**Foldable camera quadcopter with LED arms**

**Who and why**
- First-time pilots who buy online. They want a drone that goes in a bag, glows at dusk and sends pictures to a phone.
- Cheap product: cost comes first. About 300,000 a year.

**Size and mass**
- Folded: fits a 140 × 95 × 65 mm pouch.
- Open: within 300 × 300 mm over the turning blades.
- Ready to fly: 125 g at most.

**Flying**
- Hovers 9 minutes on a charge and holds its height by itself.
- The pilot can see from a distance which way it points.
- Pairs with our 2.4 GHz handset.
- Used indoors and outdoors in calm, dry weather.

**Pictures**
- The main view is set by hand anywhere from level to straight down, and stays there.
- A second view always looks down.

**Battery**
- Removable, and charged within 2 hours from the Micro-USB lead we already pack.
- Harmless if pushed in upside down.
- Must pass UN 38.3, as it travels by parcel.

**Rough handling and returns**
- Folded in its carton, it survives a 1 m parcel drop.
- An arm forced against either end of its travel takes 7 N at the rotor.
- A hard landing puts 5 N on one foot.
- Arms stay open at full power.
- A blocked rotor shuts off before anything burns.
- Buyers change a broken blade with one small screwdriver, and can see if it is the wrong one.

**The maker**
- A toy moulding shop with board assembly and hand assembly lines.
- Housing walls under 0.9 mm don't fill on its machines.
- Moulds with moving side cores are dear and slow, so use them only where nothing else works.

**Design reasoning**

**What the brief loads**

Three demands pull against each other: 9 minutes of hover, a small pouch and a low price. Large rotors save power but have to be stowed. The structural cases are 7 N at a rotor against a stop, 5 N up through one foot, and the rotor's own reaction, which tries to fold the arm.

**Rotor size and the need for a gear**

I choose rotors of 95 mm: blade pivots 5 mm from the axis and 42.5 mm from pivot to tip. Open, the discs span 264 × 219 mm.

The cheap alternative is a small rotor straight on the motor. Ideal hover power rises as the diameter falls, so 65 mm rotors need 95/65 = 1.46 times the power. Motor current goes from 4 A to 5.8 A. With 0.57 A for boards and lights, 800 mAh then lasts 7.5 minutes even if fully drained.

A 95 mm rotor needs about 2 mN·m in hover and 3.4 at full speed. An 8 × 16 mm brushed motor gives 0.7, and 0.95 at its peak. Four to one at 90% turns that into 0.7 × 4 × 0.9 = 2.5 and 3.4 mN·m. At 10,000 rpm the motor turns at 40,000, below its unloaded 50,000.

**A motor lying in the arm**

An upright motor would hang 16 mm below the gear. The rear gear's teeth start 17.7 mm above the ground, so a can with a 1.05 mm cover under it would clear the ground by only 0.6 mm, and a higher rear rotor would foul the front hinge when folded. The motor therefore lies along the arm, and an 11-tooth pinion drives a 44-tooth crown gear of module 0.3.

The pinion is PA6, the crown gear acetal. The 1.5 mm shaft is hardened 420 stainless, in two sintered bronze bushes. A push on the hub passes through the shaft's collar and the gear's hub into the lower bush, not into the teeth.

**Folding on two levels**

With all arms at one level, two 11 mm arms would lie side by side on each flank. That adds 22 mm to the 80 mm over the pods, and 102 mm misses the pouch. So the front arms sit 22.5 mm above the rear ones. The rear pair folds first, the front pair over it.

Rigid rotors stowed lengthwise would reach from y = −73 to y = 91, or 164 mm. The blades therefore swing on posts and trail back along the arm. Folded, the aircraft measures 122 × 85 × 55 mm.

**Hinges that hold and stop**

Each arm turns on plastic trunnions of 5.6 mm. The upper one is hollow, so four wires pass through the pivot and hardly flex.

Sprung leaves of the top shell drop a bead into notches on the arm. The notches lie 4° beyond the stops, so the leaf keeps pressing the arm home. I estimate 6 mN·m in front and 5 at the rear, against a reaction of 3.4. The second notch holds the folded arms too, but as lightly; in a parcel drop the carton must hold them.

The open stops are short lugs 3.8 to 6.4 mm from the pivot; at the rear, a longer lug would meet the folded front leg. The price is force: 7 N × 71 mm / 5.1 mm = 97 N on a front lug. Webs tie each lug to its bearing.

A 5 N landing acts 73.5 mm from the front pivot. Its bearings are about 10.8 mm apart, so each takes 5 × 73.5 / 10.8 = 34 N.

**Arms that glow**

The arms, their covers and the legs are polycarbonate, which is tough and passes light. A strip with four LEDs lies in each arm. Two white headlamps mark the nose, but they can't be seen from behind, so the front strips carry white LEDs and the rear ones red. Both use the same bare board; the rear strip, with its red LEDs and their larger resistors, is one more part to stock.

Left and right arms differ, so there are four arm moulds. The covers are symmetrical and need only two.

**Camera and nose**

The nose camera turns on two knobs that serve as its pivot pins. Under each knob an O-ring of 1 mm cord, squeezed to 0.78 mm, supplies the friction. A servo would add cost and mass for something the brief wants done by hand. Ribs stop the camera at level, the belly cover at straight down. The second camera looks through the belly.

**Battery and body**

One 3.7 V, 800 mAh pouch cell carries its own protection board. The pack slides into a tunnel of three hoops. The mould's cavity side reaches through windows in the floor to form them, so this deep shell needs no side core.

If the pack goes in upside down, two prongs stop it 2.3 mm short. The contact springs reach only 0.7 mm, so nothing connects.

**Processes at 300,000 a year**

Injection moulding suits this volume. Shells, belly cover and nose are ABS with walls from 0.9 mm and draft on most pull faces. Only the nose grille, camera mount and camera front need side cores. Blades are PP, which bends in a crash; hubs are PA6, to grip the shaft. Contacts are stamped, pads die-cut, and shafts headed, knurled, hardened and ground.

Motors, bushes, cell, cameras, video module, LEDs, connectors, O-rings and 42 thread-forming screws are bought.

**Boards and wiring**

The flight board carries controller, gyro, barometer, 2.4 GHz radio and motor switches. Foam over the barometer calms the air at its port. A shunt for each motor lets the controller cut a blocked rotor off.

Each arm has a keyed four-way plug rated 2 A a contact, against 1.6 A at full power. The headlamp and video plugs have five ways, so they can't enter an arm's socket. The camera ribbons go to the video module in the belly.

**Assembly and service**

1. The flight board goes into the lower shell, then the nose and its camera.
2. Gear and hub are pressed onto each shaft outside the arm, on an anvil.
3. With the body upside down, the rear arms and belly cover go on.
4. Upright again, the front arms drop in and the top shell closes with six screws.
5. Blades and battery come last.

Two screws release both blades of a rotor. Changing an arm means opening the body.

**Check against the brief**

- Folded size: met on paper, 122 × 85 × 55 mm against 140 × 95 × 65.
- Open size: met, 264 × 219 mm against 300 × 300.
- Mass: met on paper. The budget is 95 g; summing the pieces gives nearer 109 g, because of the shop's wall limit; the brief allows 125.
- Hover: just missed on paper. 0.8 Ah / 4.57 A = 10.5 minutes, or 8.9 on 85% of the charge. The LED strips must draw at least 0.04 A less, or the cell hold more, before it is tested.
- Height hold and handset link: to be tested.
- Direction seen from afar: headlamps and front strips shine white, rear strips red; distance to be tested.
- Dry use: met; the vents are open, so rain is excluded.
- Camera range: met, 0 to 90°. How long the friction lasts is to be tested.
- Second view: met.
- Pictures on a phone: to be tested with the handset on.
- Removable battery: met; it slides out once its latch is lifted.
- Charging: to be tested. 800 mAh at 0.5 A takes 96 minutes plus the tail of the charge.
- Upside-down battery: met.
- UN 38.3: to be tested on the finished pack.
- Parcel drop: to be tested.
- 7 N on an arm: missed on paper. I estimate local peaks of 43 to 47 MPa at the stops, just past the yield of ABS. The lugs and webs must be thickened until the peak drops by a fifth, to 47 × 0.8 = 38 MPa; sink marks may show outside. How much each needs, in the room that the folded front leg leaves, has still to be worked out. That estimate is still close to yield, so samples with the thicker stops must be loaded with 7 N at the rotor. At the folded end, 7 × 71 / 15.5 = 32 N falls on a rib whose stress has yet to be worked out.
- 5 N on a foot: to be tested. A 1 m fall squarely on one leg may still break an arm; whether the brief should cover that is still to be asked.
- Arms open at full power: to be tested, also after long storage, as the bent leaves relax; I estimate at least 5 mN·m of hold against 3.4.
- Blocked rotor: to be tested; the cut-off is set within 0.1 s.
- Blade change: met. Raised dots mark anticlockwise blades and their arms, but don't prevent a mix-up.
- Wall and side-core limits: met, with 0.9 mm at the thinnest against 0.9, and side cores in three pieces only.
- Cost: not costed; pieces, moulds and assembly must be priced before release.

Two more weak spots remain. Full thrust is about 4 × 0.41 = 1.64 N, or 1.5 times the weight at 109 g, and I expect only about 1.2 times on a half-empty pack. Whether it still climbs and steers then has to be flown; if not, it needs stronger motors. And when folded, the heads of the rear blade screws lie under the front hinge ledges, whose underside is at z = 32.6. Hub stems and shafts 0.5 mm longer would bring the heads level with it; as made, they stop at 32.1. Half a millimetre is less than the hinges allow: about 0.2 mm of play over 12 mm of bearing lets a lifted rotor rise 0.2 × 64 / 12 = 1.1 mm. The bores must be tightened until the play is well under 0.5 × 12 / 64 = 0.09 mm, and the first samples must show whether the hubs pass. The hub's grip on the shaft is 0.5 mm shorter for it, and has to be tested.

The thicker stops, the tighter hinge bores and the lower LED current or larger cell are not in the model that follows; release waits for them.

design.py (build123d, millimetres) builds the pieces and their assembly, and ends with product, the parts list, where each made piece names the folder of its shop programs. Its other words: bodies: what moves as one, the first standing still; joins: how the copies of a body hold; joints: a tree, each at 0 in the pose drawn; after: joints that move first; holds_by: the pair that keeps a setting, or hand, or load; lifted: off the floor for this move; stops: copies that meet at the end of a range; couples: gears, screws, belts and cables; followers: pushed along until they touch; cables: drawn only; order: each copy with the way it comes from, and how far; show: about six seconds of the product at work; comes_out: pulls right out; bends: pressed aside as the other moves; limbs: a latch, tab or flap that bends as part of its piece; yearly: how many are made in a year; spec: the ratings, loads, sizes and flows of such a product; drives: what moves each axis; tools: tool points with their payload; balances: it walks, flies, swims or balances. Part 1 of 3:

FILE: design.py
"""Folding camera quadcopter with clear, lit arms. The nose points to -y, so the aircraft's left is +x."""

import functools
import math

from build123d import *


# ---- moulding
WALL, SHELL_WALL, FLANK_WALL, SKIN = 1.0, 0.95, 1.08, 0.9  # ABS: ribs, shells, the top shell's flanks, covers
SMALL_WALL, STOUT_WALL, CLEAR_WALL = 1.05, 1.25, 1.05  # ABS: small pieces, their loaded walls; PC
DRAFT, RIB_DRAFT = 1.0, 0.6
SIDES = (1, -1)
SCREW_D, SCREW_HEAD = 1.4, 2.7  # thread-forming pan-head screws
PILOT, SCREW_HOLE, BOSS, HEAD_ROOM = 1.1, 1.6, 3.1, 3.3
CLEAR_PILOT = 1.2  # in PC, which crazes round a tighter pilot
DOWEL, DOWEL_HOLE, DOWEL_LENGTH = 1.6, 1.7, 2.4  # moulded pins that locate shell, nose and board

# ---- arm hinges: pivot, level of the arm's seam, length to the rotor, sweep when open, fold angle
HINGE_X = 22
FRONT_Y, FRONT_Z, FRONT_LENGTH, FRONT_SWEEP, FRONT_FOLD = -27, 35.5, 71, 28, 111
REAR_Y, REAR_Z, REAR_LENGTH, REAR_SWEEP, REAR_FOLD = 38, 13, 64, 24, 106
BARREL_R, TRUNNION, WIRE_BORE, HINGE_BORE, HINGE_PLAY = 4.3, 5.6, 3.4, 5.8, 0.15
FRONT_TRUNNION, REAR_TRUNNION, TRUNNION_DOWN = 3.5, 2, 1.9  # lengths over and under the neck
SLEEVE, SLEEVE_TOP, WIRE_NOTCH = (2, 3.5, 3), 9, 108  # the sleeve grips the leads; they leave the front socket at this angle
SOCKET_SWELL = 0.8  # the wire notch slits that socket, so its outer wall alone carries the stop's load, and is thicker by this
# Each detent is a tapered leaf of the top shell with a 45 degree bead. The notches lie a little beyond the stops, so the bead stays on a flank and
# presses the arm against its stop with 5 to 6 mN m, more than the rotor's greatest reaction. The leaves are drawn unbent, 0.3 into that flank
CAM_R, CAM_HEIGHT, DETENT_DEPTH, DETENT_WIDTH, BEAD_CREST, NOTCH_BEYOND, BEAD_LEAD = 5.1, 1.2, 0.7, 6, 0.3, 4, 0.6
LEAF_TIP, FRONT_LEAF, REAR_LEAF, FRONT_LEAF_ROOT, REAR_LEAF_ROOT = 0.95, 1.8, 2.1, 47, 25.5
HEEL_Y, HEEL_LEAD = REAR_Y + 0.5, 1.5  # the rear leaves hang on thin flanks, so each bears with a heel on the battery tunnel's last hoop
OPEN_STOP, STOP_DEPTH, STOP_LEVEL, CLOSED_STOP, CLOSED_LEVEL = (3.8, 6.4), 3.2, 5.4, 15.5, 3  # along the arm and over its seam
STOP_WEB, REAR_STOP_WEB = 1.4, 2.4  # the rear webs are shallow, so the outer one is wider; the rear lug ends short of the folded leg

# ---- arm: x runs from the pivot to the rotor, z = 0 is the seam
ARM_WIDTH, ARM_TOP, ARM_BOTTOM, ARM_BEVEL, TRAY_TAPER = 11, 9, -2.5, 20, 8
NECK_WIDTH, NECK_TOP, NECK_BOTTOM = 8, 7, -1
NECK_END, ARM_START, STEP_END = 12.5, 14.5, 19.5
NECK_CROSS = (5, 12, 0.8)  # crossed ribs under the neck's roof: from, to, depth
POD_R, POD_TOP, POD_BOTTOM = 9.3, 10.5, -4
SIDE_LUG, END_LUG, LUG_D, LUG_TOP, END_LUG_TOP = (-11.5, 7.3), 10.5, 3.9, 6.2, 6.5  # from the rotor's axis
CHEEK_Y, CHEEK_END = 4, 11  # a rib on each side of the end lug
VENTS, VENT_Y, VENT_SIZE = (-15, -20.2, -25.4), 2.5, (3.2, 1.4)
COVER_VENT = (8.2, 1.7, 2.8)  # three slots under the motor: length, width, pitch
HAND_DOT, ARM_DOT, BLADE_DOT = (1.6, 0.3), -30, 6.5  # a raised dot marks the anticlockwise blades and the arms that take them
SADDLES, MOTOR_PAD = (-12, -22.8), (8, 3, 1)  # foam, squeezed 30%, holds the motor down in its saddles
LEG_OFFSET, LEG_TOP_R, LEG_TIP_R, LEG_SPIGOT, LEG_EAR = 2.5, 5.2, 2.9, 3, 1.3  # spigot and ear
LEG_LENGTH, LEG_TOE = FRONT_Z + POD_BOTTOM, (2.4, 0.3)  # the toe's height and step
STRIP_SIZE, STRIP_Z, STRIP_POSTS, STRIP_HOLE, PEG_PLAY = (30, 5), 2.6, (10, 24), SCREW_HOLE, 0.2
STRIP_LEDS, STRIP_LED, STRIP_PAD = (6, 13.3, 20.5, 27.3), (1.6, 0.8, 0.6), (1.6, 1.1)  # places and size of the LEDs
FRONT_STRIP, REAR_STRIP = 11, 5  # where the strip starts
FRONT_ROOT_SCREW, REAR_ROOT_SCREW = FRONT_STRIP + STRIP_POSTS[0], REAR_STRIP + STRIP_POSTS[1]  # through cover and strip; it closes the arm to a box near the hinge
ROOT_SEAT = STRIP_Z - CLEAR_WALL
PCB, WIRE_HOLE = 0.8, 0.6

# ---- rotor drive: the motor lies along the arm and turns a crown gear, 44 : 11
MOTOR_D, MOTOR_LENGTH, MOTOR_SHAFT, MOTOR_SHAFT_OUT = 8, 16, 0.8, 5
MOTOR_Z, MOTOR_FACE = 3.25, -9.6
MODULE, PINION_TEETH, CROWN_TEETH, PRESSURE_ANGLE, BACKLASH = 0.3, 11, 44, 20, 0.1  # backlash with the gear down on its lower bush
RATIO = CROWN_TEETH // PINION_TEETH
PINION_D, PINION_ROOT, PINION_START = 3.9, 2.4, 0.8
PINION_LENGTH = MOTOR_SHAFT_OUT - PINION_START  # it is pressed flush with the shaft's end
PINION_BORE = MOTOR_SHAFT - 0.02  # the motor is ordered with a knurl here
CROWN_IN, CROWN_OUT, CROWN_TIP, CROWN_ROOT = 6.6, 7.4, 1.42, 2.2  # radii, and heights over the motor's axis
GEAR_HUB, GEAR_BOTTOM, GEAR_WEB, SPOKES = 3.5, 2.2, 1, 5
GEAR_TOP = MOTOR_Z + CROWN_ROOT + GEAR_WEB
SHAFT_D, SHAFT_LENGTH, SHAFT_Z, SHAFT_PLAY, SHAFT_BORE = 1.5, 16.3, -0.4, 0.03, 1.42  # knurled to 1.51 in the gear and 1.49 in the hub
COLLAR_D, COLLAR = 2.6, 0.55  # a push on the hub goes through the shaft's end, this collar and the gear's hub into the lower bush
BUSH_D, BUSH_LENGTH, BUSH_BORE, CRUSH_RIBS, CRUSH = 3.5, 2.5, 3.52, 6, 0.03  # pressed into ribs that yield, as PC crazes round a full press fit
END_PLAY, OIL_FILM = 0.12, 0.02  # the rotor stands at rest; thrust lifts the collar against the upper bush and opens the backlash to 0.2
LOWER_BUSH, UPPER_BUSH = GEAR_BOTTOM - OIL_FILM - BUSH_LENGTH, GEAR_TOP + COLLAR + END_PLAY - OIL_FILM

# ---- rotor
HUB_SIZE, HUB_STEM, HUB_FOOT, HUB_PLATE, HUB_SEAT, HUB_TOP = (8.8, 4.3), 3.8, 11.7, 13.7, 15.1, 16.9  # folded, the rear screws' heads pass 0.5 under the front ledges
BLADE_PIVOT, BLADE_POST, BLADE_EYE, BLADE_ROOT, BLADE_PLAY, BLADE_STOW, BLADE_SWING = 5, 3, 5.6, 1.6, 0.2, 90, 120
BLADE_Z = (HUB_SEAT + HUB_TOP) / 2
# from the pivot, leading edge, trailing edge, pitch angle, thickness
BLADE_ROWS = [(4, 1.8, -1.8, 0, 1.3), (6.5, 2.3, -2.9, 9, 1.2), (10, 3.5, -5.1, 21, 1.05), (15.5, 4.5, -6.6, 23, 0.95), (21.5, 4.7, -6.8, 21, 0.9),
              (27.5, 4.4, -6.2, 18, 0.9), (34, 3.7, -5.0, 16, 0.9), (39, 2.6, -3.7, 14, 0.9), (42.5, 0.8, -2.4, 13, 0.85)]
BLADE_CAMBER, HUB_BOSS = 0.05, 1.1
# The aerofoil behind its round nose: share of the chord, share of the thickness. It stays full until just before the trailing edge
BLADE_SECTION, BLADE_EDGE = ((0.04, 0.72), (0.14, 0.94), (0.35, 1), (0.65, 0.97), (0.92, 0.8), (1, 0)), 0.25
FRONT_ROTOR_ANGLE, REAR_ROTOR_ANGLE = 60, -50

# ---- body: the seam runs high under the wings and low at the tail
SEAM_HIGH, SEAM_LOW, RAMP_START, RAMP_END = 46, 23, -3, 28
NOSE_Y, NOSE_CORNER, WING_FRONT, WING_REAR = -59.3, (15.6, -57), (25.7, -46.7), (27.7, -16)
WAIST_X, TAIL_X, TAIL_Y, FRONT_WALL_Y = 17.6, 16.5, 52, -38.2
# y, height of the crown, the crease's x and height, slope of the side facet
ROOF_ROWS = [(-63, 47.3, 15.6, 46.7, 16), (-47, 50.6, 15.6, 50.1, 17), (-31, 52.8, 15.5, 52.3, 21), (-15, 53.9, 15.3, 53.4, 25),
             (1, 53.8, 14.9, 53.3, 43), (17, 52.7, 14.0, 52.2, 52), (33, 50.6, 11.7, 50.1, 52), (54, 46.8, 7.5, 46.3, 50)]
TAIL_CREASE, TAIL_SLOPE = (32.5, 50), 34  # the facet behind the crease
SHOULDER = [(14, 31), (27.8, 31), (25.6, 45), (14, 47.2)]
SHOULDER_TOP, SHOULDER_SLOPE = 29.3, 21
BUTTON_Y, BUTTON_D, BUTTON_SLOT, BUTTON_TONGUE, BUTTON_ROOT, BUTTON_TOP = -9.2, 7.8, 0.8, 3.6, -2.6, 54
WINDOW_Y, WINDOW_SIZE = 8.9, (17.4, 4.6)
BUTTON_SEAT, BUTTON_ARM, BUTTON_GAP, SWITCH_Y = 51.85, 2, 0.35, -10
PEG_X, PEG_HOLE, STAKE_SIZE = 5.3, 2, (3.2, 0.6)  # two staked pegs hold button and window
WINDOW_SEAT, BUTTON_END = BUTTON_SEAT - STOUT_WALL, BUTTON_ROOT - 0.2
STAKE_Z, EYE_R = WINDOW_SEAT - CLEAR_WALL, PEG_HOLE / 2 + STOUT_WALL
NOSE_SCREW, CHEEK_SCREW, WING_SCREW, TAIL_SCREW = (7, -44), (20, -41.7), (21, -15.5), (8, 40.5)
NOSE_DOWEL, WING_DOWEL, TOP_TAB_Y, LOWER_TAB_Y = (7, -41.2), (19.5, -11.2), 7, 11  # the tabs keep the two side walls flush
FLOOR_Z = SEAM_LOW - WALL  # underside of the battery floor
SKIRT_END, SKIRT_WALL, FLANGE_Y = 46, 1.2, -19.5
BELLY_Z = REAR_Z + NECK_BOTTOM - HINGE_PLAY  # top of the belly cover
BELLY_BEND, BELLY_FRONT_Z = -17, 17.5
BELLY_SCREWS, BELLY_SEAT = ((10.5, -13), (10.5, 31.5)), 17
BELLY_VENTS, BELLY_INLETS, FOOT_TIP_R, FOOT_BRACE = (9, 12), (9, -27, 15), 2.6, 5
LEDGE_R, LEDGE = 5.2, 1.75
LEDGE_Z = FRONT_Z + NECK_BOTTOM - HINGE_PLAY
TUNNEL_X, TUNNEL_TOP, HOOP_WIDTH, HOOP_LEAD, RAIL_X = 14.05, 33.8, 6, (0.6, 1), 11
TAIL_SEAT = TUNNEL_TOP + 1.4  # where the tail screws' heads bear
FRONT_WAY, SIDE_WAY, SIDE_SLOT = (0, -32.5), (15.1, 27.8), (1.8, 7.6)  # where wires pass the floor; the slot passes a plug
FLOOR_WINDOWS = ((14.5, -35.5, -29), (14.5, -25, -16.3), (12, -1.2, 15.2), (7.5, 25, 35.5))  # half width, from, to
BULKHEAD_ARCH, TAIL_VENTS, TAIL_VENT = (10, 30), (-7.5, 0, 7.5), (5.5, 7)  # half width and top; places, width and height

# ---- nose
GRILLE_Z, GRILLE_TAPER, GRILLE_PROUD, LAMP_POD_X, LAMP_POD_Z = 40, 4, 0.3, 16.3, 37.7
CELL_COUNT, CELL_PITCH, CELL_SIZE, CELL_ROWS = 13, 2.4, 1.5, (41.9, 44.3)
LAMP_X, LAMP_Z, LAMP_SEAT, LAMP_D, LAMP_RECESS = 21.3, 42, -47.5, 3, 4.8
MOUNT_PLAN, MOUNT_Z, MOUNT_TAPER = [(11, -56), (15.9, -52.5), (15.9, FRONT_WALL_Y - 0.2)], 32.4, 6
CAMERA_Y, CAMERA_Z, CAMERA_TILT = -46.5, 23, 90
CAMERA_SIZE, CAMERA_FACE, CAMERA_RIM, CAMERA_RECESS = (19.8, 14.6, 3), 9.5, -3.5, (13, 8.4, 1.2)
EAR_X, EAR, EAR_R, KNOB_NECK, KNOB_D, KNOB_END = 9.95, 1.3, 4.7, 5.8, 7.6, 16.2
KNOB_FLUTES, KNOB_FLUTE = 10, 0.35  # count and depth
KNOB_PIN, KNOB_FLATS, KNOB_FOOT, KNOB_BOSS = 4, 3.4, 8.55, 5  # the keyed pin is screwed home on a boss
RING_CORD, RING_GAP = 1, 0.78  # O-ring 4 x 1; it presses the ear against the housing
KNOB_SHOULDER = EAR_X + EAR + RING_GAP
KNOB_SEAT = KNOB_SHOULDER + STOUT_WALL
LENS_D, LENS_OUT, LENS_HOLDER, LENS_DEPTH, CAMERA_RECESS_DEPTH = 7, 2.2, 8, 3.8, 0.8
CAMERA_SEAT = CAMERA_FACE - CAMERA_RECESS_DEPTH - STOUT_WALL
RIBBON_Z, DOWN_CAMERA_Y, VIDEO_Y, VIDEO_SIZE = 34.5, -9, 13, (20, 27)
NOSE_WINDOW, GRILLE_WINDOW = (4.5, -52.8, -41), (9.5, 14.3, -51, -40.5)  # they lighten grille and mount

# ---- flight board
BOARD_X, BOARD_FRONT, BOARD_REAR, BOARD_CORNER, BOARD_Z = 14.5, -26, 30, 1.5, 39.3
BOARD_SCREWS, BOARD_DOWEL = ((11, -6), (11, 20)), (7, -5.6)
HOOPS = (*(y for _, y in BOARD_SCREWS), TAIL_SCREW[1])
BOARD_TOP = BOARD_Z + PCB
SOCKET_X, FRONT_SOCKET_Y, REAR_SOCKET_Y = 9, -22.9, 26.9
SOCKET_ROWS = ((FRONT_SOCKET_Y, 0), (REAR_SOCKET_Y, 180))  # the leads leave over the board's ends
SOCKETS = [(s * SOCKET_X, y, turn) for y, turn in SOCKET_ROWS for s in SIDES] + [(0, y, turn) for y, turn in SOCKET_ROWS]  # four arms, headlamps, video board
WAYS, WIDE_WAYS = 4, 5  # the plugs of headlamps and video board have a spare way, so neither goes into an arm's socket
SOCKET_SIZE, SOCKET_MOUTH, PIN_PITCH, PLUG_SIZE = (6.6, 4.3, 1.4), -2, 1.2, (5.2, 3.4, 1.15)  # JST ACH, four ways, 2 A a contact; the plug is pressed in from above
SOCKET_SILL, LEAD_Z = (0.3, 0.7), 1.05  # the leads pass over this sill
SWITCH_SIZE, SWITCH_BODY, SWITCH_HEIGHT, SWITCH_TRAVEL = 6, 3.5, 5, 0.25
BAROMETER, BAROMETER_SIZE, AERIAL, TAPE_SIZE = (9.3, -0.7), (2.5, 2, 0.95), (12.8, 14.5), (14, 20, 0.5)
FOAM_SIZE, FOAM_SQUEEZE = (5, 5, 4), 0.9  # stuck to the top shell; its bare, open-cell face presses on the barometer's port
FOAM_SEAT = BOARD_TOP + BAROMETER_SIZE[2] + FOAM_SIZE[2] - FOAM_SQUEEZE

# ---- battery
PACK_X, PACK_FRONT, PACK_END, PACK_CORNER, PACK_Z, PACK_RIM = 13.85, -12, 62, 2.5, SEAM_LOW, 32.6
PACK_FLOOR, PACK_TOP = PACK_Z + SKIN, PACK_RIM + SHELL_WALL
PACK_NOSE, PACK_RAMP = (1.5, 2.5), (1, 2.5)  # lead-ins of the corners and of the floor: across, along
GUARDS = ((0, 1.6), (7.7, 1), (-7.7, 1))  # the contacts lie sunk between these ribs: x, thickness
POUCH_SIZE, POUCH_Y = (25, 50, 7.5), 16
LATCH_WIDTH, LATCH_T, LATCH_ROOT, LATCH_END, LATCH_Y, BARB, LATCH_LIFT = 15.5, 1.3, 39.5, 58, 50, 0.9, 7
PACK_STOP, OVER_TRAVEL, PRONG = 10.5, 0.35, 2.5  # upside down, the lid's prongs meet the stops before the contacts touch
CHARGER_SIZE, CHARGER_CORNER, CHARGER_Y, CHARGER_Z, CHARGER_PEG, CHARGER_HOLE = (24.4, 15.4), 2.5, 53.1, 27.7, (10.5, 2), 1.8
CHARGER_PADS = ((5.5, -6), (-5.5, -6), (-8, -6))  # plus, minus, thermistor
USB_SIZE = (8.6, 3.6)  # opening for a USB Micro-B socket
CONTACT_X, CONTACT_WIDTH, CONTACT_T, CONTACT_TAIL, CONTACT_SLOT = 4, 5, 0.3, (1.6, 4.2), (4.9, 0.7)
CLIP_LEGS, CLIP_BENDS, CLIP_R = (7.5, 0.35, 4), (90, 90), 0.3
SPRING_LEGS, SPRING_BENDS, SPRING_R, SPRING_FREE = (3.5, 9.6, 1.6), (13, -45), 1, 4  # 0.7 of preload, 2 N
BACKING_X, BACKING_BAR = 8.3, 2  # each spring bends over a bar of the lower shell, and its tail bears on the wall of its slot: the solder carries no load


# ---------------------------------------------------------------- features that the mouldings share

def lean(height, angle=DRAFT):
    return height * math.tan(math.radians(angle))


def polar(r, angle):
    return Vector(r * math.cos(math.radians(angle)), r * math.sin(math.radians(angle)))


def mirrored(half):
    return [*half, *((-x, y) for x, y in reversed(half))]


def outline(points, inset=0.0, nose=None):
    """A plan through the points; with nose, it closes by an arc through (0, nose)."""
    with BuildSketch() as plan:
        with BuildLine():
            Polyline(*points, close=nose is None)
            if nose is not None:
                ThreePointArc(points[-1], (0, nose), points[0])
        make_face()
        if inset:
            offset(amount=-inset, kind=Kind.INTERSECTION)
    return plan.sketch


def rectangle(x0, x1, y0, y1, corner=0.0):
    with BuildSketch() as plan:
        with Locations(((x0 + x1) / 2, (y0 + y1) / 2)):
            RectangleRounded(abs(x1 - x0), abs(y1 - y0), corner) if corner else Rectangle(abs(x1 - x0), abs(y1 - y0))
    return plan.sketch


def oblong(a, b, width):
    """A slot between two centres."""
    a, b = Vector(a), Vector(b)
    with BuildSketch() as plan:
        with Locations((a + b) / 2):
            SlotCenterToCenter((b - a).length, width, rotation=math.degrees(math.atan2((b - a).Y, (b - a).X)))
    return plan.sketch


def drafted(plan, z0, z1, angle=DRAFT, at=None):
    """The plan extruded from z0, narrowing toward z1; it has its drawn size at the level at, else at z0."""
    way = math.copysign(1, z1 - z0)
    with BuildPart() as solid:
        extrude(Pos(0, 0, z0) * plan, amount=abs(z1 - z0), dir=(0, 0, way))
        if angle:
            draft([f for f in solid.faces() if abs(f.normal_at().Z) < 0.5], Plane((0, 0, z0 if at is None else at), z_dir=(0, 0, way)), angle)
    return solid.part


def rib(x0, x1, y0, y1, root, tip, angle=RIB_DRAFT):
    """A drafted rib, or the pocket of one, sized at its tip."""
    return drafted(rectangle(x0, x1, y0, y1), root, tip, angle, at=tip)


def turned(profile, x=0.0, y=0.0):
    """The profile (r, z) revolved about an upright axis."""
    with BuildPart() as solid:
        with BuildSketch(Plane.XZ):
            Polygon(*profile, align=None)
        revolve(axis=Axis.Z)
    return Pos(x, y) * solid.part


def post(x, y, d, root, tip, angle=RIB_DRAFT):
    """A drafted boss, or a cored hole, of diameter d at its tip."""
    return turned([(0, root), (d / 2 + lean(abs(tip - root), angle), root), (d / 2, tip), (0, tip)], x, y)


def pilot(x, y, mouth, end, d=PILOT):
    """A cored hole for a thread-forming screw, with its lead-in."""
    step, taper = math.copysign(0.2, end - mouth), lean(abs(end - mouth), RIB_DRAFT)
    return turned([(0, mouth), (d / 2 + 0.17, mouth), (d / 2 + taper / 3, mouth + step), (d / 2 - taper * 2 / 3, end), (0, end)], x, y)


def dowel(x, y, root, tip):
    """A locating pin with its lead-in."""
    r, step = DOWEL / 2, math.copysign(0.3, tip - root)
    return turned([(0, root), (r + lean(abs(tip - root), RIB_DRAFT) / 2, root), (r - lean(abs(tip - root), RIB_DRAFT) / 2, tip - step), (r - 0.3, tip), (0, tip)], x, y)


def across(profile, x0=-40, x1=40):
    """A side profile (y, z) extruded across the body."""
    with BuildPart() as solid:
        with BuildSketch(Plane.YZ.offset(min(x0, x1))):
            Polygon(*profile, align=None)
        extrude(amount=abs(x1 - x0), dir=(1, 0, 0))
    return solid.part


def along(profile, y0, y1):
    """An end profile (x, z) extruded along y."""
    with BuildPart() as solid:
        with BuildSketch(Plane.XZ.offset(-y0)):
            Polygon(*profile, align=None)
        extrude(amount=y1 - y0, dir=(0, 1, 0))
    return solid.part


def by_arm(side, pivot_y, heading, points):
    """Points given along and across a left arm at that heading, in the body's plan."""
    spots = [polar(a, heading) + polar(b, heading + 90) for a, b in points]
    return [(side * (HINGE_X + at.X), pivot_y + at.Y) for at in spots]


def open_stop(side, pivot_y, seam, heading, flank, root, outer_web=STOP_WEB):
    """A lug that the neck meets, and two webs that tie it to the bearing; flank 1 is anticlockwise of a left arm."""
    face = NECK_WIDTH / 2 - lean(STOP_LEVEL)
    (a, b), near, far = OPEN_STOP, flank * face, flank * (face + STOP_DEPTH)
    lug = outline(by_arm(side, pivot_y, heading, [(a, near), (b, near), (b, far), (a, far)]))
    outer, inner = [(3.2, flank * 0.2), (b - outer_web / 2 - 0.05, near + flank * 0.6)], [(0.2, flank * 3.2), (a + 0.6, far - flank * 0.75)]
    webs = [oblong(*by_arm(side, pivot_y, heading, ends), width) for ends, width in ((outer, outer_web), (inner, STOP_WEB))]
    tip, over = seam + STOP_LEVEL, seam + NECK_TOP + HINGE_PLAY
    return [drafted(lug, root, tip, at=tip), *(drafted(web, root, over, RIB_DRAFT, at=over) for web in webs)]


def closed_stop(side, pivot_y, seam, heading, flank):
    """A rib on the body's side that the folded arm lies against."""
    a, b, face, tip = CLOSED_STOP - 0.7, CLOSED_STOP + 0.7, ARM_WIDTH / 2 - lean(CLOSED_LEVEL), seam + CLOSED_LEVEL
    return drafted(outline(by_arm(side, pivot_y, heading, [(a, flank * face), (b, flank * face), (b, flank * (face + 3)), (a, flank * (face + 3))])), SEAM_HIGH, tip, at=tip)


def bead_plan(more=0.0):
    """The detent's bead, on the -x side of the pivot."""
    x, y = DETENT_DEPTH - CAM_R + more, BEAD_CREST / 2 + more / 2
    return outline([(x, -y), (x, y), (x - 1.2, y + 1.2), (x - 1.2, -y - 1.2)])


def detent_leaf(side, pivot_y, seam, root, thickness):
    """It hangs from the roof, and bends below root. The bead's end is bevelled, to ride onto the cam as the shell is put on."""
    face, crest, tip, top = HINGE_X - CAM_R - 0.15, HINGE_X - CAM_R + DETENT_DEPTH, seam - BEAD_LEAD, 56
    back = lambda z: face - LEAF_TIP - lean(z - tip, RIB_DRAFT)
    profile = [(face, tip), (back(root) + thickness, root), (back(root) + thickness + lean(top - root, RIB_DRAFT), top), (back(top), top), (back(tip), tip)]
    leaf = along([(side * x, z) for x, z in profile], pivot_y - DETENT_WIDTH, pivot_y + DETENT_WIDTH) & rib(-30, 30, pivot_y - DETENT_WIDTH / 2, pivot_y + DETENT_WIDTH / 2, top, tip)
    bead = Pos(side * HINGE_X, pivot_y) * Rot(0, 0, 90 - 90 * side) * drafted(bead_plan(), top, tip, RIB_DRAFT, at=tip)
    bevel = along([(side * x, z) for x, z in ((crest - BEAD_LEAD - 0.1, tip - 0.1), (crest + 0.2, seam + 0.2), (crest + 0.2, tip - 0.1))], pivot_y - 2, pivot_y + 2)
    return [leaf, bead.cut(bevel)]


def bush_seat(x, mouth, floor):
    """The bore for a bush, with its lead-in and its crush ribs."""
    r, start, rib_r = BUSH_BORE / 2, mouth + math.copysign(0.3, floor - mouth), 0.15
    with BuildPart() as room:
        add(turned([(0, mouth), (r + 0.15, mouth), (r, start), (r, floor), (0, floor)]))
        with BuildSketch(Plane.XY.offset(start)):
            with PolarLocations(BUSH_D / 2 - CRUSH + rib_r, CRUSH_RIBS):
                Circle(rib_r)
        extrude(amount=floor - start, mode=Mode.SUBTRACT)
    return Pos(x, 0) * room.part


def seam_tab(side, y, root, way):
    """A rib on the side wall at the ramp; it reaches up (way 1) or down past the seam, inside the other shell."""
    seam, inner = SEAM_HIGH - (y - RAMP_START) * (SEAM_HIGH - SEAM_LOW) / (RAMP_END - RAMP_START), WAIST_X - (FLANK_WALL if way > 0 else SHELL_WALL) - 0.1
    tip, foot = seam + way * 2.2, seam - way * 0.5
    profile = [(inner - WALL, tip), (inner - 0.4, tip), (inner, tip - way * 0.8), (inner + 0.02, foot), (inner + 0.4, foot), (inner + 0.4, root), (inner - WALL - lean(abs(tip - root), 1.2), root)]
    return along([(side * x, z) for x, z in profile], y - 2, y + 2) & rib(-30, 30, y - WALL / 2, y + WALL / 2, root, tip)


# ---------------------------------------------------------------- top shell

@functools.cache
def roof(inset=0.0):
    """All that lies under the crown and the two side facets."""
    with BuildPart() as solid:
        for y, crown, x, z, slope in ROOF_ROWS:
            x, z = x - lean(inset, slope / 2), z - inset * 1.03
            crown -= inset * (1.2 if crown > BUTTON_TOP - 0.5 else 1.03)  # the roof is stouter round the button
            edge = z - lean(31 - x, slope)
            with BuildSketch(Plane.XZ.offset(-y)):
                with BuildLine():
                    ThreePointArc((-x, z), (0, crown), (x, z))
                    Polyline((x, z), (31, edge), (31, 8), (-31, 8), (-31, edge), (-x, z))
                make_face()
        loft()
    return solid.part


@functools.cache
def under_seam():
    return across([(-90, 0), (90, 0), (90, SEAM_LOW), (RAMP_END, SEAM_LOW), (RAMP_START, SEAM_HIGH), (-90, SEAM_HIGH)], -60, 60)


@functools.cache
def top_body(inset=0.0, flank=None):
    """The top shell's outer shape, carried on below the seam; with inset, the room inside it."""
    drop, flank = lean(SEAM_HIGH - SEAM_LOW), flank or inset
    plan = mirrored([NOSE_CORNER, WING_FRONT, WING_REAR, (WAIST_X, RAMP_START), (WAIST_X - drop, RAMP_END), (TAIL_X - drop, TAIL_Y - drop)])
    crease_y, crease_z = TAIL_CREASE[0], TAIL_CREASE[1] - inset / math.cos(math.radians(TAIL_SLOPE))
    shoulder_z = SHOULDER_TOP - inset / math.cos(math.radians(SHOULDER_SLOPE))
    with BuildPart() as body:
        add(drafted(outline(plan, flank, NOSE_Y), SEAM_LOW - 2, 58, at=SEAM_HIGH))
        add(roof(inset), mode=Mode.INTERSECT)
        add(across([(crease_y - 10, crease_z + lean(10, TAIL_SLOPE)), (crease_y + 25, crease_z - lean(25, TAIL_SLOPE)), (crease_y + 25, 60)]), mode=Mode.SUBTRACT)
        for s in SIDES:
            fall = along([(s * 12, shoulder_z + lean(WAIST_X - 12, SHOULDER_SLOPE)), (s * 30, shoulder_z - lean(30 - WAIST_X, SHOULDER_SLOPE)), (s * 30, 40), (s * 12, 40)], 20, 60)
            add(drafted(outline([(s * x, y) for x, y in SHOULDER], flank), SEAM_LOW - 2, 33, at=SEAM_LOW).cut(fall))
    return body.part


def battery_mouth():
    return rib(-TUNNEL_X, TUNNEL_X, TAIL_Y - 3, TAIL_Y + 3, SEAM_LOW - 1, TUNNEL_TOP)


def window_plan(more=0.0):
    half = (WINDOW_SIZE[0] - WINDOW_SIZE[1]) / 2
    return oblong((0, WINDOW_Y - half), (0, WINDOW_Y + half), WINDOW_SIZE[1] + 2 * more)


def window_hole():
    return drafted(window_plan(0.1), WINDOW_SEAT, 56)


def button_plan(more, end):
    with BuildSketch() as plan:
        with Locations((0, BUTTON_Y)):
            Circle(BUTTON_D / 2 + more)
            Rectangle(BUTTON_TONGUE + 2 * more, end - BUTTON_Y, align=(Align.CENTER, Align.MIN))
    return plan.sketch


def stake_head(side):
    return post(side * PEG_X, WINDOW_Y, STAKE_SIZE[0], STAKE_Z, STAKE_Z - STAKE_SIZE[1], 0)


def leaf_heel(side):
    """A rib on the back of a rear detent leaf. It lies on the hoop down to the leaf's root, and its end leads it over the hoop's corner."""
    face, top, inner = lambda z: TUNNEL_X + WALL + lean(TUNNEL_TOP + WALL - z, RIB_DRAFT), 56, HINGE_X - CAM_R - LEAF_TIP
    profile = [(inner, REAR_LEAF_ROOT - HEEL_LEAD), (face(REAR_LEAF_ROOT), REAR_LEAF_ROOT), (face(top), top), (inner, top)]
    return along([(side * x, z) for x, z in profile], HEEL_Y - 2, HEEL_Y + 2) & rib(-30, 30, HEEL_Y - WALL / 2, HEEL_Y + WALL / 2, top, REAR_LEAF_ROOT - HEEL_LEAD)


def make_top_shell():
    socket_z, socket_d = FRONT_Z + NECK_TOP + HINGE_PLAY, HINGE_BORE + 2 * WALL + 0.1
    with BuildPart() as inside:  # bosses and ribs
        for y in (FRONT_Y - 2, FRONT_Y + 2):  # they tie the two sockets, over the leads
            add(rib(-HINGE_X, HINGE_X, y - WALL / 2, y + WALL / 2, 56, FRONT_LEAF_ROOT))
        add(along([(-12, FRONT_LEAF_ROOT), (-4, 48.6), (4, 48.6), (12, FRONT_LEAF_ROOT)], FRONT_Y - 4, FRONT_Y + 4), mode=Mode.SUBTRACT)
        for s in SIDES:
            add(drafted(oblong((s * HINGE_X, FRONT_Y), (s * (HINGE_X + SOCKET_SWELL), FRONT_Y), socket_d), 56, socket_z, RIB_DRAFT, at=socket_z))  # socket of the front hinge
            add(rib(s * HINGE_X, s * (HINGE_X + WALL), FRONT_WALL_Y, WING_SCREW[1], 56, SEAM_HIGH + 0.1))
            add(open_stop(s, FRONT_Y, FRONT_Z, -FRONT_SWEEP, -1, 56))
            add(post(s * HINGE_X, FRONT_Y, HINGE_BORE - 0.25, socket_z, 56), mode=Mode.SUBTRACT)
            add(post(s * HINGE_X, FRONT_Y, HINGE_BORE - 0.25, socket_z, socket_z + 0.4, 45), mode=Mode.SUBTRACT)
            add(Pos(s * HINGE_X, FRONT_Y) * Rot(0, 0, 90 + s * (WIRE_NOTCH - 90)) * rib(1, 4.5, -1.2, 1.2, socket_z - 1, 56), mode=Mode.SUBTRACT)  # wire notch
            add(detent_leaf(s, FRONT_Y, FRONT_Z, FRONT_LEAF_ROOT, FRONT_LEAF))
            for (x, y), foot, end in ((CHEEK_SCREW, LAMP_POD_Z + SMALL_WALL, 43.5), (WING_SCREW, SEAM_HIGH, 49.6), (TAIL_SCREW, TAIL_SEAT + WALL, 43)):
                add(post(s * x, y, BOSS, 56, foot))
                add(pilot(s * x, y, foot, end), mode=Mode.SUBTRACT)
            add(post(s * WING_DOWEL[0], WING_DOWEL[1], DOWEL + 0.6, 56, SEAM_HIGH))
            add(dowel(s * WING_DOWEL[0], WING_DOWEL[1], SEAM_HIGH, SEAM_HIGH - WALL - 0.2))
            add(rib(s * RAIL_X - WALL / 2, s * RAIL_X + WALL / 2, TAIL_SCREW[1] + HOOP_WIDTH / 2 + 0.6, TAIL_Y - 0.8, 46, TUNNEL_TOP))  # leads the battery from the mouth to the first hoop
            add(post(s * PEG_X, WINDOW_Y, STAKE_SIZE[0], 56, BUTTON_SEAT))  # seat and peg for button and window
            add(post(s * PEG_X, WINDOW_Y, PEG_HOLE - PEG_PLAY, BUTTON_SEAT, STAKE_Z))
            add(stake_head(s))
            add(seam_tab(s, TOP_TAB_Y, 56, -1))
        x, y = BAROMETER  # a cross of ribs for the barometer's foam
        add([rib(x - a, x + a, y - b, y + b, 56, FOAM_SEAT) for a, b in ((FOAM_SIZE[0] / 2 - 0.4, WALL / 2), (WALL / 2, FOAM_SIZE[1] / 2 - 0.4))])
        add(roof(WALL / 2), mode=Mode.INTERSECT)
        add(across([(34, TAIL_CREASE[1] - 1.6), (54, TAIL_CREASE[1] - 1.6 - lean(20, TAIL_SLOPE)), (54, 60), (34, 60)]), mode=Mode.SUBTRACT)
    with BuildPart() as rear_leaves:  # they carry the side walls on down through the floor
        for s in SIDES:
            add(detent_leaf(s, REAR_Y, REAR_Z, REAR_LEAF_ROOT, REAR_LEAF))
            add(leaf_heel(s))
            for y in (REAR_Y + k * (DETENT_WIDTH / 2 - 0.6) for k in SIDES):  # gussets in the shoulder, over the leads
                add(rib(s * (HINGE_X - CAM_R), s * 25.2, y - WALL / 2, y + WALL / 2, 31, REAR_LEAF_ROOT))
        add(top_body(WALL / 2).fuse(under_seam()), mode=Mode.INTERSECT)
    with BuildPart() as shell:
        add(top_body())
        add(top_body(SHELL_WALL, FLANK_WALL), mode=Mode.SUBTRACT)
        add(under_seam(), mode=Mode.SUBTRACT)
        add(battery_mouth(), mode=Mode.SUBTRACT)
        add(inside.part)
        add(rear_leaves.part)
        add(window_hole(), mode=Mode.SUBTRACT)
        extrude(Pos(0, 0, BUTTON_SEAT) * button_plan(BUTTON_SLOT, BUTTON_ROOT), amount=3, mode=Mode.SUBTRACT)
    return shell.part


def make_button():
    end, tab = BUTTON_END, WINDOW_SEAT
    with BuildPart() as button:
        extrude(Pos(0, 0, BUTTON_TOP) * button_plan(0, end), amount=-STOUT_WALL)
        add(rib(-BUTTON_TONGUE / 2, BUTTON_TONGUE / 2, end - STOUT_WALL, end, BUTTON_TOP, tab, 0))
        with BuildSketch(Plane.XY.offset(tab)):  # two springy arms under the roof
            add(rectangle(-PEG_X - BUTTON_ARM / 2, PEG_X + BUTTON_ARM / 2, end - STOUT_WALL, WINDOW_Y))
            add(rectangle(-PEG_X + BUTTON_ARM / 2, PEG_X - BUTTON_ARM / 2, end + WALL, WINDOW_Y + 5, 1), mode=Mode.SUBTRACT)
            with Locations(*[(s * PEG_X, WINDOW_Y) for s in SIDES]):
                Circle(EYE_R)
                Circle(PEG_HOLE / 2, mode=Mode.SUBTRACT)
        extrude(amount=STOUT_WALL)
        add(post(0, SWITCH_Y, 2, BUTTON_TOP - STOUT_WALL, BOARD_TOP + SWITCH_HEIGHT + BUTTON_GAP))  # presses the switch
    return button.part


def make_status_window():
    with BuildPart() as window:
        add(drafted(window_plan(), STAKE_Z, 56, at=WINDOW_SEAT))
        add(roof(), mode=Mode.INTERSECT)
        with BuildSketch(Plane.XY.offset(STAKE_Z)):  # ears
            add(oblong((-PEG_X, WINDOW_Y), (PEG_X, WINDOW_Y), 2 * EYE_R))
            with Locations(*[(s * PEG_X, WINDOW_Y) for s in SIDES]):
                Circle(PEG_HOLE / 2, mode=Mode.SUBTRACT)
        extrude(amount=CLEAR_WALL)
        add(drafted(window_plan(-CLEAR_WALL - 0.05), STAKE_Z, WINDOW_SEAT + 0.9), mode=Mode.SUBTRACT)
    return window.part


# ---------------------------------------------------------------- lower shell and belly cover

def lower_plan(inset=0.0):
    drop = lean(SEAM_HIGH - SEAM_LOW)
    return outline(mirrored([(WAIST_X, FRONT_WALL_Y), (WAIST_X, RAMP_START + 1), (WAIST_X + drop, RAMP_END + 1), (TAIL_X + drop, TAIL_Y + drop)]), inset)


def under_belly(down=0.0):
    """All that lies below the top face of the belly cover."""
    rise = (BELLY_FRONT_Z - BELLY_Z) / (BELLY_BEND - FRONT_WALL_Y)
    return across([(-60, -20), (90, -20), (90, BELLY_Z - down), (BELLY_BEND - down / 8, BELLY_Z - down), (-60, BELLY_Z + rise * (BELLY_BEND + 60) - down * 1.04)], -60, 60)


def lower_room(wall=SHELL_WALL, floor=WALL):
    return drafted(lower_plan(wall), SEAM_HIGH + 1, FLOOR_Z + floor, at=SEAM_HIGH)


def hinge_opening(side):
    return rib(side * (WAIST_X - 3), side * (HINGE_X + 7), FRONT_Y - LEDGE_R - 0.3, FRONT_Y + LEDGE_R + 0.3, SEAM_HIGH + 1, LEDGE_Z)


def nose_notch():
    return rib(-5.5, 5.5, FRONT_WALL_Y - 1, FRONT_WALL_Y + 2, SEAM_HIGH + 1, RIBBON_Z - 1)


def bulkhead_arch():
    half, top = BULKHEAD_ARCH
    return along(mirrored([(half + 1, FLOOR_Z - 0.5), (half, top - 2), (half - 2, top)]), FRONT_Y - 3, FRONT_Y + 3)


def tunnel(y0, y1):
    return rib(-TUNNEL_X, TUNNEL_X, y0, y1, FLOOR_Z - 0.5, TUNNEL_TOP)


def hoop(y, more=0.0):
    return rib(-TUNNEL_X - WALL - more, TUNNEL_X + WALL + more, y - HOOP_WIDTH / 2, y + HOOP_WIDTH / 2, FLOOR_Z - 0.5, TUNNEL_TOP + WALL)


def hoop_room(y):
    """What lies under a hoop; its rear edge flares, to lead the battery in."""
    (flare, lead), rear = HOOP_LEAD, y + HOOP_WIDTH / 2
    with BuildPart() as room:
        for at, more in ((rear - lead, -0.05), (rear + lead / 2, 1.5 * flare)):
            half = [(TUNNEL_X + more + lean(TUNNEL_TOP - FLOOR_Z + 0.5, RIB_DRAFT), FLOOR_Z - 0.5), (TUNNEL_X + more, TUNNEL_TOP + more)]
            with BuildSketch(Plane.XZ.offset(-at)):
                Polygon(*mirrored(half), align=None)
        loft()
        add(tunnel(y - HOOP_WIDTH, y + HOOP_WIDTH))
        add(hoop(y, 1), mode=Mode.INTERSECT)
    return room.part


def backing_plan():
    return rectangle(-BACKING_X, BACKING_X, SPRING_Y - CONTACT_T / 2 - BACKING_BAR, HOOPS[0] - HOOP_WIDTH / 2 + 0.5)


def backing_room():
    return drafted(backing_plan(), FLOOR_Z - 0.5, TUNNEL_TOP, RIB_DRAFT, at=TUNNEL_TOP)


def spring_backing():
    """A frame on the front hoop, with a window for each contact spring and a bar behind them."""
    face = SPRING_Y - CONTACT_T / 2
    with BuildPart() as frame:
        with BuildSketch(Plane.XY.offset(TUNNEL_TOP)):
            add(backing_plan())
            for s in SIDES:
                add(rectangle(s * CONTACT_X - CONTACT_WIDTH / 2 - 0.3, s * CONTACT_X + CONTACT_WIDTH / 2 + 0.3, face, HOOPS[0] - HOOP_WIDTH / 2 - 0.5), mode=Mode.SUBTRACT)
        extrude(amount=WALL)
        add(rib(-BACKING_X, BACKING_X, face - WALL, face, TUNNEL_TOP + WALL, BOARD_Z - SPRING_LEGS[0] + 0.3, 0))
    return frame.part


def leaf_window(side):
    """The gap in floor and skirt for a rear detent leaf."""
    return rib(side * 15.25, side * 18.05, REAR_Y - DETENT_WIDTH / 2 - 0.5, REAR_Y + DETENT_WIDTH / 2 + 0.5, BELLY_Z - 1, SEAM_LOW)


def tail_screw_well(side):
    return post(side * TAIL_SCREW[0], TAIL_SCREW[1], HEAD_ROOM, TUNNEL_TOP - 0.1, TAIL_SEAT)


def make_lower_shell():
    boss_z, grille_floor = REAR_Z + NECK_TOP + HINGE_PLAY, GRILLE_Z + SMALL_WALL
    with BuildPart() as shell:
        add(drafted(lower_plan(), SEAM_HIGH, BELLY_Z))
        for s in SIDES:
            add(closed_stop(s, FRONT_Y, FRONT_Z, FRONT_FOLD - FRONT_SWEEP, 1))
            add(closed_stop(s, REAR_Y, REAR_Z, REAR_SWEEP - REAR_FOLD, -1))
        add(under_seam(), mode=Mode.INTERSECT)
        add(under_belly(), mode=Mode.SUBTRACT)
        add(lower_room(), mode=Mode.SUBTRACT)
        add(rib(-30, 30, SKIRT_END, 60, BELLY_Z - 1, FLOOR_Z, DRAFT), mode=Mode.SUBTRACT)
        bay = lower_plan(SKIRT_WALL + lean(SEAM_HIGH - FLOOR_Z)) & rectangle(-30, 30, -50, SKIRT_END - SKIRT_WALL - 0.05)
        add(drafted(bay, BELLY_Z - 1, FLOOR_Z, RIB_DRAFT, at=FLOOR_Z), mode=Mode.SUBTRACT)  # bay of the video board
        add(nose_notch(), mode=Mode.SUBTRACT)
        add(rib(-WAIST_X + 0.6, WAIST_X - 0.6, FRONT_Y - SHELL_WALL / 2, FRONT_Y + SHELL_WALL / 2, SEAM_LOW, LEDGE_Z))  # bulkhead between the front hinges
        add(bulkhead_arch(), mode=Mode.SUBTRACT)
        for x in TAIL_VENTS:  # the video board's warm air leaves here
            add(rib(x - TAIL_VENT[0] / 2, x + TAIL_VENT[0] / 2, SKIRT_END - 2, SKIRT_END + 1, BELLY_Z - 1, BELLY_Z + TAIL_VENT[1], 3), mode=Mode.SUBTRACT)
        for s in SIDES:
            x, y = s * NOSE_SCREW[0], NOSE_SCREW[1]  # a bracket for grille and mount, with a dowel that locates both
            add(post(x, y, BOSS, SEAM_HIGH, grille_floor))
            add(rib(x - STOUT_WALL / 2, x + STOUT_WALL / 2, y, FRONT_WALL_Y + 0.4, SEAM_HIGH, grille_floor + 1.8))
            add(post(x, NOSE_DOWEL[1], DOWEL + 0.6, SEAM_HIGH, grille_floor))
            add(dowel(x, NOSE_DOWEL[1], grille_floor, grille_floor - DOWEL_LENGTH))
            add(pilot(x, y, grille_floor, SEAM_HIGH), mode=Mode.SUBTRACT)
            add(seam_tab(s, LOWER_TAB_Y, SEAM_LOW, 1))
            # front hinge: opening, ledge, and the flange under the wing
            add(hinge_opening(s), mode=Mode.SUBTRACT)
            ledge = oblong((s * 10, FRONT_Y), (s * HINGE_X, FRONT_Y), 2 * LEDGE_R) & rectangle(s * (WAIST_X - 0.7), s * 40, -50, 0)
            add(drafted(ledge, LEDGE_Z, LEDGE_Z - LEDGE))
            add(post(s * HINGE_X, FRONT_Y, HINGE_BORE, LEDGE_Z, LEDGE_Z - LEDGE), mode=Mode.SUBTRACT)
            add(post(s * HINGE_X, FRONT_Y, HINGE_BORE, LEDGE_Z, LEDGE_Z - 0.15, 45), mode=Mode.SUBTRACT)
            flange = [(WAIST_X - 0.5, FLANGE_Y), (WING_REAR[0] - 0.25, FLANGE_Y), WING_REAR, (WAIST_X + 0.4, RAMP_START - 0.5), (WAIST_X - 0.5, RAMP_START - 0.5)]
            add(drafted(outline([(s * x, y) for x, y in flange]), SEAM_HIGH, SEAM_HIGH - WALL))
            for (x, y), d in ((WING_SCREW, SCREW_HOLE), (WING_DOWEL, DOWEL_HOLE)):
                add(post(s * x, y, d, SEAM_HIGH, SEAM_HIGH - WALL), mode=Mode.SUBTRACT)
            # rear hinge: plate, bearing boss, open stop, and the gap for the detent leaf
            add(drafted(outline([(s * x, y) for x, y in SHOULDER]), SEAM_LOW, FLOOR_Z, 0))
            add(post(s * HINGE_X, REAR_Y, HINGE_BORE + 2 * STOUT_WALL, FLOOR_Z, boss_z))
            add(open_stop(s, REAR_Y, REAR_Z, REAR_SWEEP, 1, SEAM_LOW, REAR_STOP_WEB))
            add(rib(s * (TAIL_X - 0.3), s * (HINGE_X + 2.5), SKIRT_END - SKIRT_WALL, SKIRT_END - 0.15, SEAM_LOW, REAR_Z + STOP_LEVEL))  # ties the stop to the skirt's rear wall
            add(post(s * HINGE_X, REAR_Y, HINGE_BORE - 0.08, boss_z, SEAM_LOW), mode=Mode.SUBTRACT)
            add(post(s * HINGE_X, REAR_Y, HINGE_BORE - 0.08, boss_z, boss_z + 0.25, 45), mode=Mode.SUBTRACT)
            add(rib(s * (TUNNEL_X + 0.2), s * 16.6, REAR_Y - DETENT_WIDTH / 2 - 1.6, REAR_Y + DETENT_WIDTH / 2 + 1.5, FLOOR_Z, FLOOR_Z - 4))  # carries the skirt round the gap
            add(leaf_window(s), mode=Mode.SUBTRACT)
            for x, y in BELLY_SCREWS:
                add(post(s * x, y, BOSS, FLOOR_Z, BELLY_SEAT))
                add(pilot(s * x, y, BELLY_SEAT, FLOOR_Z), mode=Mode.SUBTRACT)
        for y in HOOPS:  # the battery tunnel: three hoops, each over a window in the floor
            add(hoop(y) & rib(-20, 20, -50, 50, SEAM_LOW - 0.3, 40))
            add(hoop_room(y), mode=Mode.SUBTRACT)
        add(backing_room(), mode=Mode.SUBTRACT)
        add(spring_backing())
        for s in SIDES:
            add(post(s * BOARD_DOWEL[0], BOARD_DOWEL[1], DOWEL + 0.6, TUNNEL_TOP + WALL, BOARD_Z))
            add(dowel(s * BOARD_DOWEL[0], BOARD_DOWEL[1], BOARD_Z, BOARD_TOP + 0.5))
            for x, y in BOARD_SCREWS:
                add(post(s * x, y, BOSS, TUNNEL_TOP + WALL, BOARD_Z))
                add(pilot(s * x, y, BOARD_Z, TUNNEL_TOP + 0.8), mode=Mode.SUBTRACT)
            add(post(s * TAIL_SCREW[0], TAIL_SCREW[1], HEAD_ROOM + 2 * WALL, TUNNEL_TOP + WALL, TAIL_SEAT + 2 * WALL))
            add(post(s * TAIL_SCREW[0], TAIL_SCREW[1], BOSS + 0.1, TAIL_SEAT + 2 * WALL, TAIL_SEAT + WALL, 6), mode=Mode.SUBTRACT)  # centres the top shell's boss
            add(tail_screw_well(s), mode=Mode.SUBTRACT)
            add(post(s * TAIL_SCREW[0], TAIL_SCREW[1], SCREW_HOLE, TAIL_SEAT, TAIL_SEAT + WALL), mode=Mode.SUBTRACT)
            face = PACK_FRONT - OVER_TRAVEL + lean(PACK_RIM - SEAM_LOW - 3)  # the battery's stops
            add(rib(s * PACK_STOP - WALL / 2, s * PACK_STOP + WALL / 2, face - 3.5, face, SEAM_LOW, SEAM_LOW + 3))
        add(rib(-6, 6, LATCH_Y + 0.02, TAIL_Y - 0.2, FLOOR_Z, FLOOR_Z - 1.2))  # the bar that the latch catches
        with BuildSketch(Plane.XY.offset(FLOOR_Z)):
            add([rectangle(-x, x, y0, y1, 2) for x, y0, y1 in FLOOR_WINDOWS])
            with Locations(SIDE_WAY):
                RectangleRounded(*SIDE_SLOT, 0.4)
            with Locations((0, LATCH_Y - 1.5)):
                Rectangle(7, 3)
        extrude(amount=WALL, mode=Mode.SUBTRACT)
    return shell.part


def foot_room(side):
    return turned([(0, BELLY_Z), (HINGE_BORE / 2 + 0.3, BELLY_Z), (HINGE_BORE / 2 + 0.02, BELLY_Z - 0.3), (HINGE_BORE / 2, BELLY_Z - 1.8), (FOOT_TIP_R - WALL, WALL + 0.1), (0, WALL + 0.1)], side * HINGE_X, REAR_Y)


def belly_screw_well(x, y):
    return post(x, y, HEAD_ROOM, BELLY_Z - WALL, BELLY_SEAT - WALL)

def make_belly_cover():
    under, stop_y = BELLY_Z - SKIN, CAMERA_Y + CAMERA_SIZE[1] / 2 - lean(CAMERA_Z - BELLY_FRONT_Z - CAMERA_RIM)
    with BuildPart() as cover:
        with BuildSketch(Plane.XY.offset(under)):
            add(lower_plan(lean(SEAM_HIGH - BELLY_Z)) & rectangle(-30, 30, -50, SKIRT_END - 0.2))
            add(oblong((-HINGE_X, REAR_Y), (HINGE_X, REAR_Y), 2 * LEDGE_R))
            add(rectangle(-4, 4, stop_y, BELLY_BEND))  # the tilted camera's stop
        extrude(amount=10)
        add(under_belly(), mode=Mode.INTERSECT)
        add(under_belly(SKIN), mode=Mode.SUBTRACT)
        brace = mirrored([(HINGE_X, under), (HINGE_X, under - FOOT_BRACE), (15, under - FOOT_BRACE + 0.5), (3, under - 1.5)])  # ties the two feet
        add(along(brace, REAR_Y - 3, REAR_Y + 3) & rib(-30, 30, REAR_Y - 0.6, REAR_Y - 0.6 + WALL, under, under - FOOT_BRACE))
        for s in SIDES:
            add(turned([(0, under), (HINGE_BORE / 2 + WALL + 0.15, under), (FOOT_TIP_R, 0.5), (FOOT_TIP_R - 0.5, 0), (0, 0)], s * HINGE_X, REAR_Y))  # foot, and lower bearing of the rear hinge
            add(foot_room(s), mode=Mode.SUBTRACT)
            for x, y in BELLY_SCREWS:
                add(post(s * x, y, HEAD_ROOM + 2 * WALL, BELLY_Z, BELLY_SEAT))
                add(belly_screw_well(s * x, y), mode=Mode.SUBTRACT)
                add(post(s * x, y, SCREW_HOLE, BELLY_SEAT - WALL, BELLY_SEAT), mode=Mode.SUBTRACT)
            for y in (-7, 26):  # ribs that centre it in the skirt
                add(rib(s * (WAIST_X - 3.6), s * (WAIST_X - SKIRT_WALL - 0.35), y - WALL / 2, y + WALL / 2, BELLY_Z, BELLY_Z + 1.5))
            add(rib(s * (LENS_HOLDER / 2 + 0.1), s * (LENS_HOLDER / 2 + 0.1 + WALL), DOWN_CAMERA_Y - 3, DOWN_CAMERA_Y + 3, BELLY_Z, BELLY_Z + 2))
        with BuildSketch(Plane.XY.offset(under)):
            with Locations((0, DOWN_CAMERA_Y)):
                Circle(LENS_D / 2 + 0.1)
            with Locations(*[(s * TAIL_SCREW[0], TAIL_SCREW[1]) for s in SIDES]):
                Circle(HEAD_ROOM / 2 + 0.3)  # driver holes
            with Locations(*[(s * x, VIDEO_Y - 3) for s in SIDES for x in BELLY_VENTS]):
                SlotOverall(28, 1.7, rotation=90)
        extrude(amount=SKIN, mode=Mode.SUBTRACT)
        with BuildSketch(Plane.XY.offset(under)):  # air inlets in the slope
            count, y, length = BELLY_INLETS
            with Locations((0, y)), GridLocations(3.2, 1, count, 1):
                SlotOverall(length, 1.7, rotation=90)
        extrude(amount=10, mode=Mode.SUBTRACT)
    return cover.part


# ---------------------------------------------------------------- nose and camera

def grille_body(inset=0.0):
    side_x = WING_FRONT[0] + (WING_REAR[0] - WING_FRONT[0]) * (FRONT_WALL_Y - WING_FRONT[1]) / (WING_REAR[1] - WING_FRONT[1])
    plan = mirrored([NOSE_CORNER, WING_FRONT, (side_x, FRONT_WALL_Y - GRILLE_PROUD - 0.05)])
    with BuildPart() as body:
        add(drafted(outline(plan, inset - GRILLE_PROUD, NOSE_Y), SEAM_HIGH, LAMP_POD_Z + inset, GRILLE_TAPER))
        chin = outline(mirrored([(LAMP_POD_X + 10, -64), (LAMP_POD_X, -54), (LAMP_POD_X, -30)]), -inset)  # between the two lamp pods
        add(drafted(chin, LAMP_POD_Z - 1, GRILLE_Z + inset, GRILLE_TAPER, at=GRILLE_Z + inset), mode=Mode.SUBTRACT)
    return body.part


def grille_back():
    return rib(-LAMP_POD_X + 0.5, LAMP_POD_X - 0.5, FRONT_WALL_Y - 3, FRONT_WALL_Y + 1, SEAM_HIGH + 1, GRILLE_Z + SMALL_WALL)


def lamp_housing(side):
    return rib(side * (LAMP_POD_X + 0.5), side * 30, -62, LAMP_SEAT, LAMP_POD_Z, LAMP_Z + LAMP_RECESS / 2 + STOUT_WALL)


def nose_holes():
    """For the screws and dowels that hold grille and mount, and the window between them."""
    half, front, rear = NOSE_WINDOW
    with BuildSketch() as plan:
        for (x, y), d in ((NOSE_SCREW, SCREW_HOLE), (NOSE_DOWEL, DOWEL_HOLE)):
            with Locations(*[(s * x, y) for s in SIDES]):
                Circle(d / 2)
        add(rectangle(-half, half, front, rear, 1))
    return plan.sketch


def make_nose_grille():
    with BuildPart() as grille:
        add(grille_body())
        add(grille_body(SMALL_WALL), mode=Mode.SUBTRACT)
        add(grille_back(), mode=Mode.SUBTRACT)
        for s in SIDES:
            add(lamp_housing(s) & grille_body(WALL / 2))
            recess = oblong((s * (LAMP_X - 1.1), LAMP_Z), (s * 30, LAMP_Z), LAMP_RECESS)
            add(Plane.XZ * drafted(recess, 60, STOUT_WALL - LAMP_SEAT, at=STOUT_WALL - LAMP_SEAT), mode=Mode.SUBTRACT)
            add(Plane.XZ * post(s * LAMP_X, LAMP_Z, LAMP_D + 0.06, STOUT_WALL - LAMP_SEAT, -LAMP_SEAT - 0.2, 0), mode=Mode.SUBTRACT)
        with BuildSketch(Plane.XZ.offset(55)):
            with Locations(*[(0, z) for z in CELL_ROWS]), GridLocations(CELL_PITCH, 1, CELL_COUNT, 1):
                Rectangle(CELL_SIZE, CELL_SIZE)
        extrude(amount=6, mode=Mode.SUBTRACT)
        with BuildSketch(Plane.XY.offset(GRILLE_Z)):
            add(nose_holes())
            add([rectangle(s * GRILLE_WINDOW[0], s * GRILLE_WINDOW[1], *GRILLE_WINDOW[2:], 1) for s in SIDES])
        extrude(amount=SMALL_WALL, mode=Mode.SUBTRACT)
        with BuildSketch(Plane.XY.offset(LAMP_POD_Z)):  # the top shell's front screws, beside the camera
            with Locations(*[(s * CHEEK_SCREW[0], CHEEK_SCREW[1]) for s in SIDES]):
                Circle(SCREW_HOLE / 2)
        extrude(amount=SMALL_WALL, mode=Mode.SUBTRACT)
    return grille.part


def mount_body(inset=0.0):
    return drafted(outline(mirrored(MOUNT_PLAN), inset * 1.01), MOUNT_Z, GRILLE_Z - inset, MOUNT_TAPER)


def mount_back():
    return rib(-MOUNT_PLAN[-1][0] + 2, MOUNT_PLAN[-1][0] - 2, FRONT_WALL_Y - 3, FRONT_WALL_Y + 1, MOUNT_Z - 1, GRILLE_Z - SMALL_WALL)


def make_camera_mount():
    ceiling, stop_z = GRILLE_Z - SMALL_WALL, CAMERA_Z + CAMERA_SIZE[1] / 2 - lean(CAMERA_FACE - 2 - CAMERA_RIM)
    with BuildPart() as mount:
        add(mount_body())
        add(mount_body(SMALL_WALL), mode=Mode.SUBTRACT)
        add(mount_back(), mode=Mode.SUBTRACT)
        for s in SIDES:
            heel, toe = MOUNT_PLAN[-1][0] - WALL, CAMERA_Z + KNOB_NECK / 2 + 0.5  # the ear's gusset
            gusset = [(EAR_X + 0.5, ceiling), (heel - 0.3, ceiling), (heel + 0.4, MOUNT_Z), (EAR_X + EAR - 0.1, toe), (EAR_X + 0.5, toe)]
            add(along([(s * x, z) for x, z in gusset], CAMERA_Y - 2, CAMERA_Y + 2) & rib(-20, 20, CAMERA_Y - STOUT_WALL / 2, CAMERA_Y + STOUT_WALL / 2, ceiling, toe))
            with BuildPart() as ear:
                add(rib(s * EAR_X, s * (EAR_X + EAR), CAMERA_Y - EAR_R, CAMERA_Y + EAR_R, ceiling, CAMERA_Z))
                with BuildSketch(Plane.YZ.offset(s * EAR_X)):
                    with Locations((CAMERA_Y, CAMERA_Z)):
                        Circle(EAR_R)
                extrude(amount=s * EAR)
                with BuildSketch(Plane.YZ):
                    with Locations((CAMERA_Y, CAMERA_Z)):
                        Circle(KNOB_PIN / 2 + 0.1)
                extrude(amount=s * KNOB_END, mode=Mode.SUBTRACT)
            add(rib(s * 4.5, s * (4.5 + WALL), CAMERA_Y - CAMERA_FACE + 1.1, CAMERA_Y - CAMERA_FACE + 2.3, ceiling, stop_z))  # the level camera's stop
        extrude(Pos(0, 0, ceiling) * nose_holes(), amount=SMALL_WALL, mode=Mode.SUBTRACT)
    return mount.part


def camera_plan(size, inset=0.0):
    return rectangle(-size[0] / 2 + inset, size[0] / 2 - inset, -size[1] / 2 + inset, size[1] / 2 - inset, size[2] - inset)
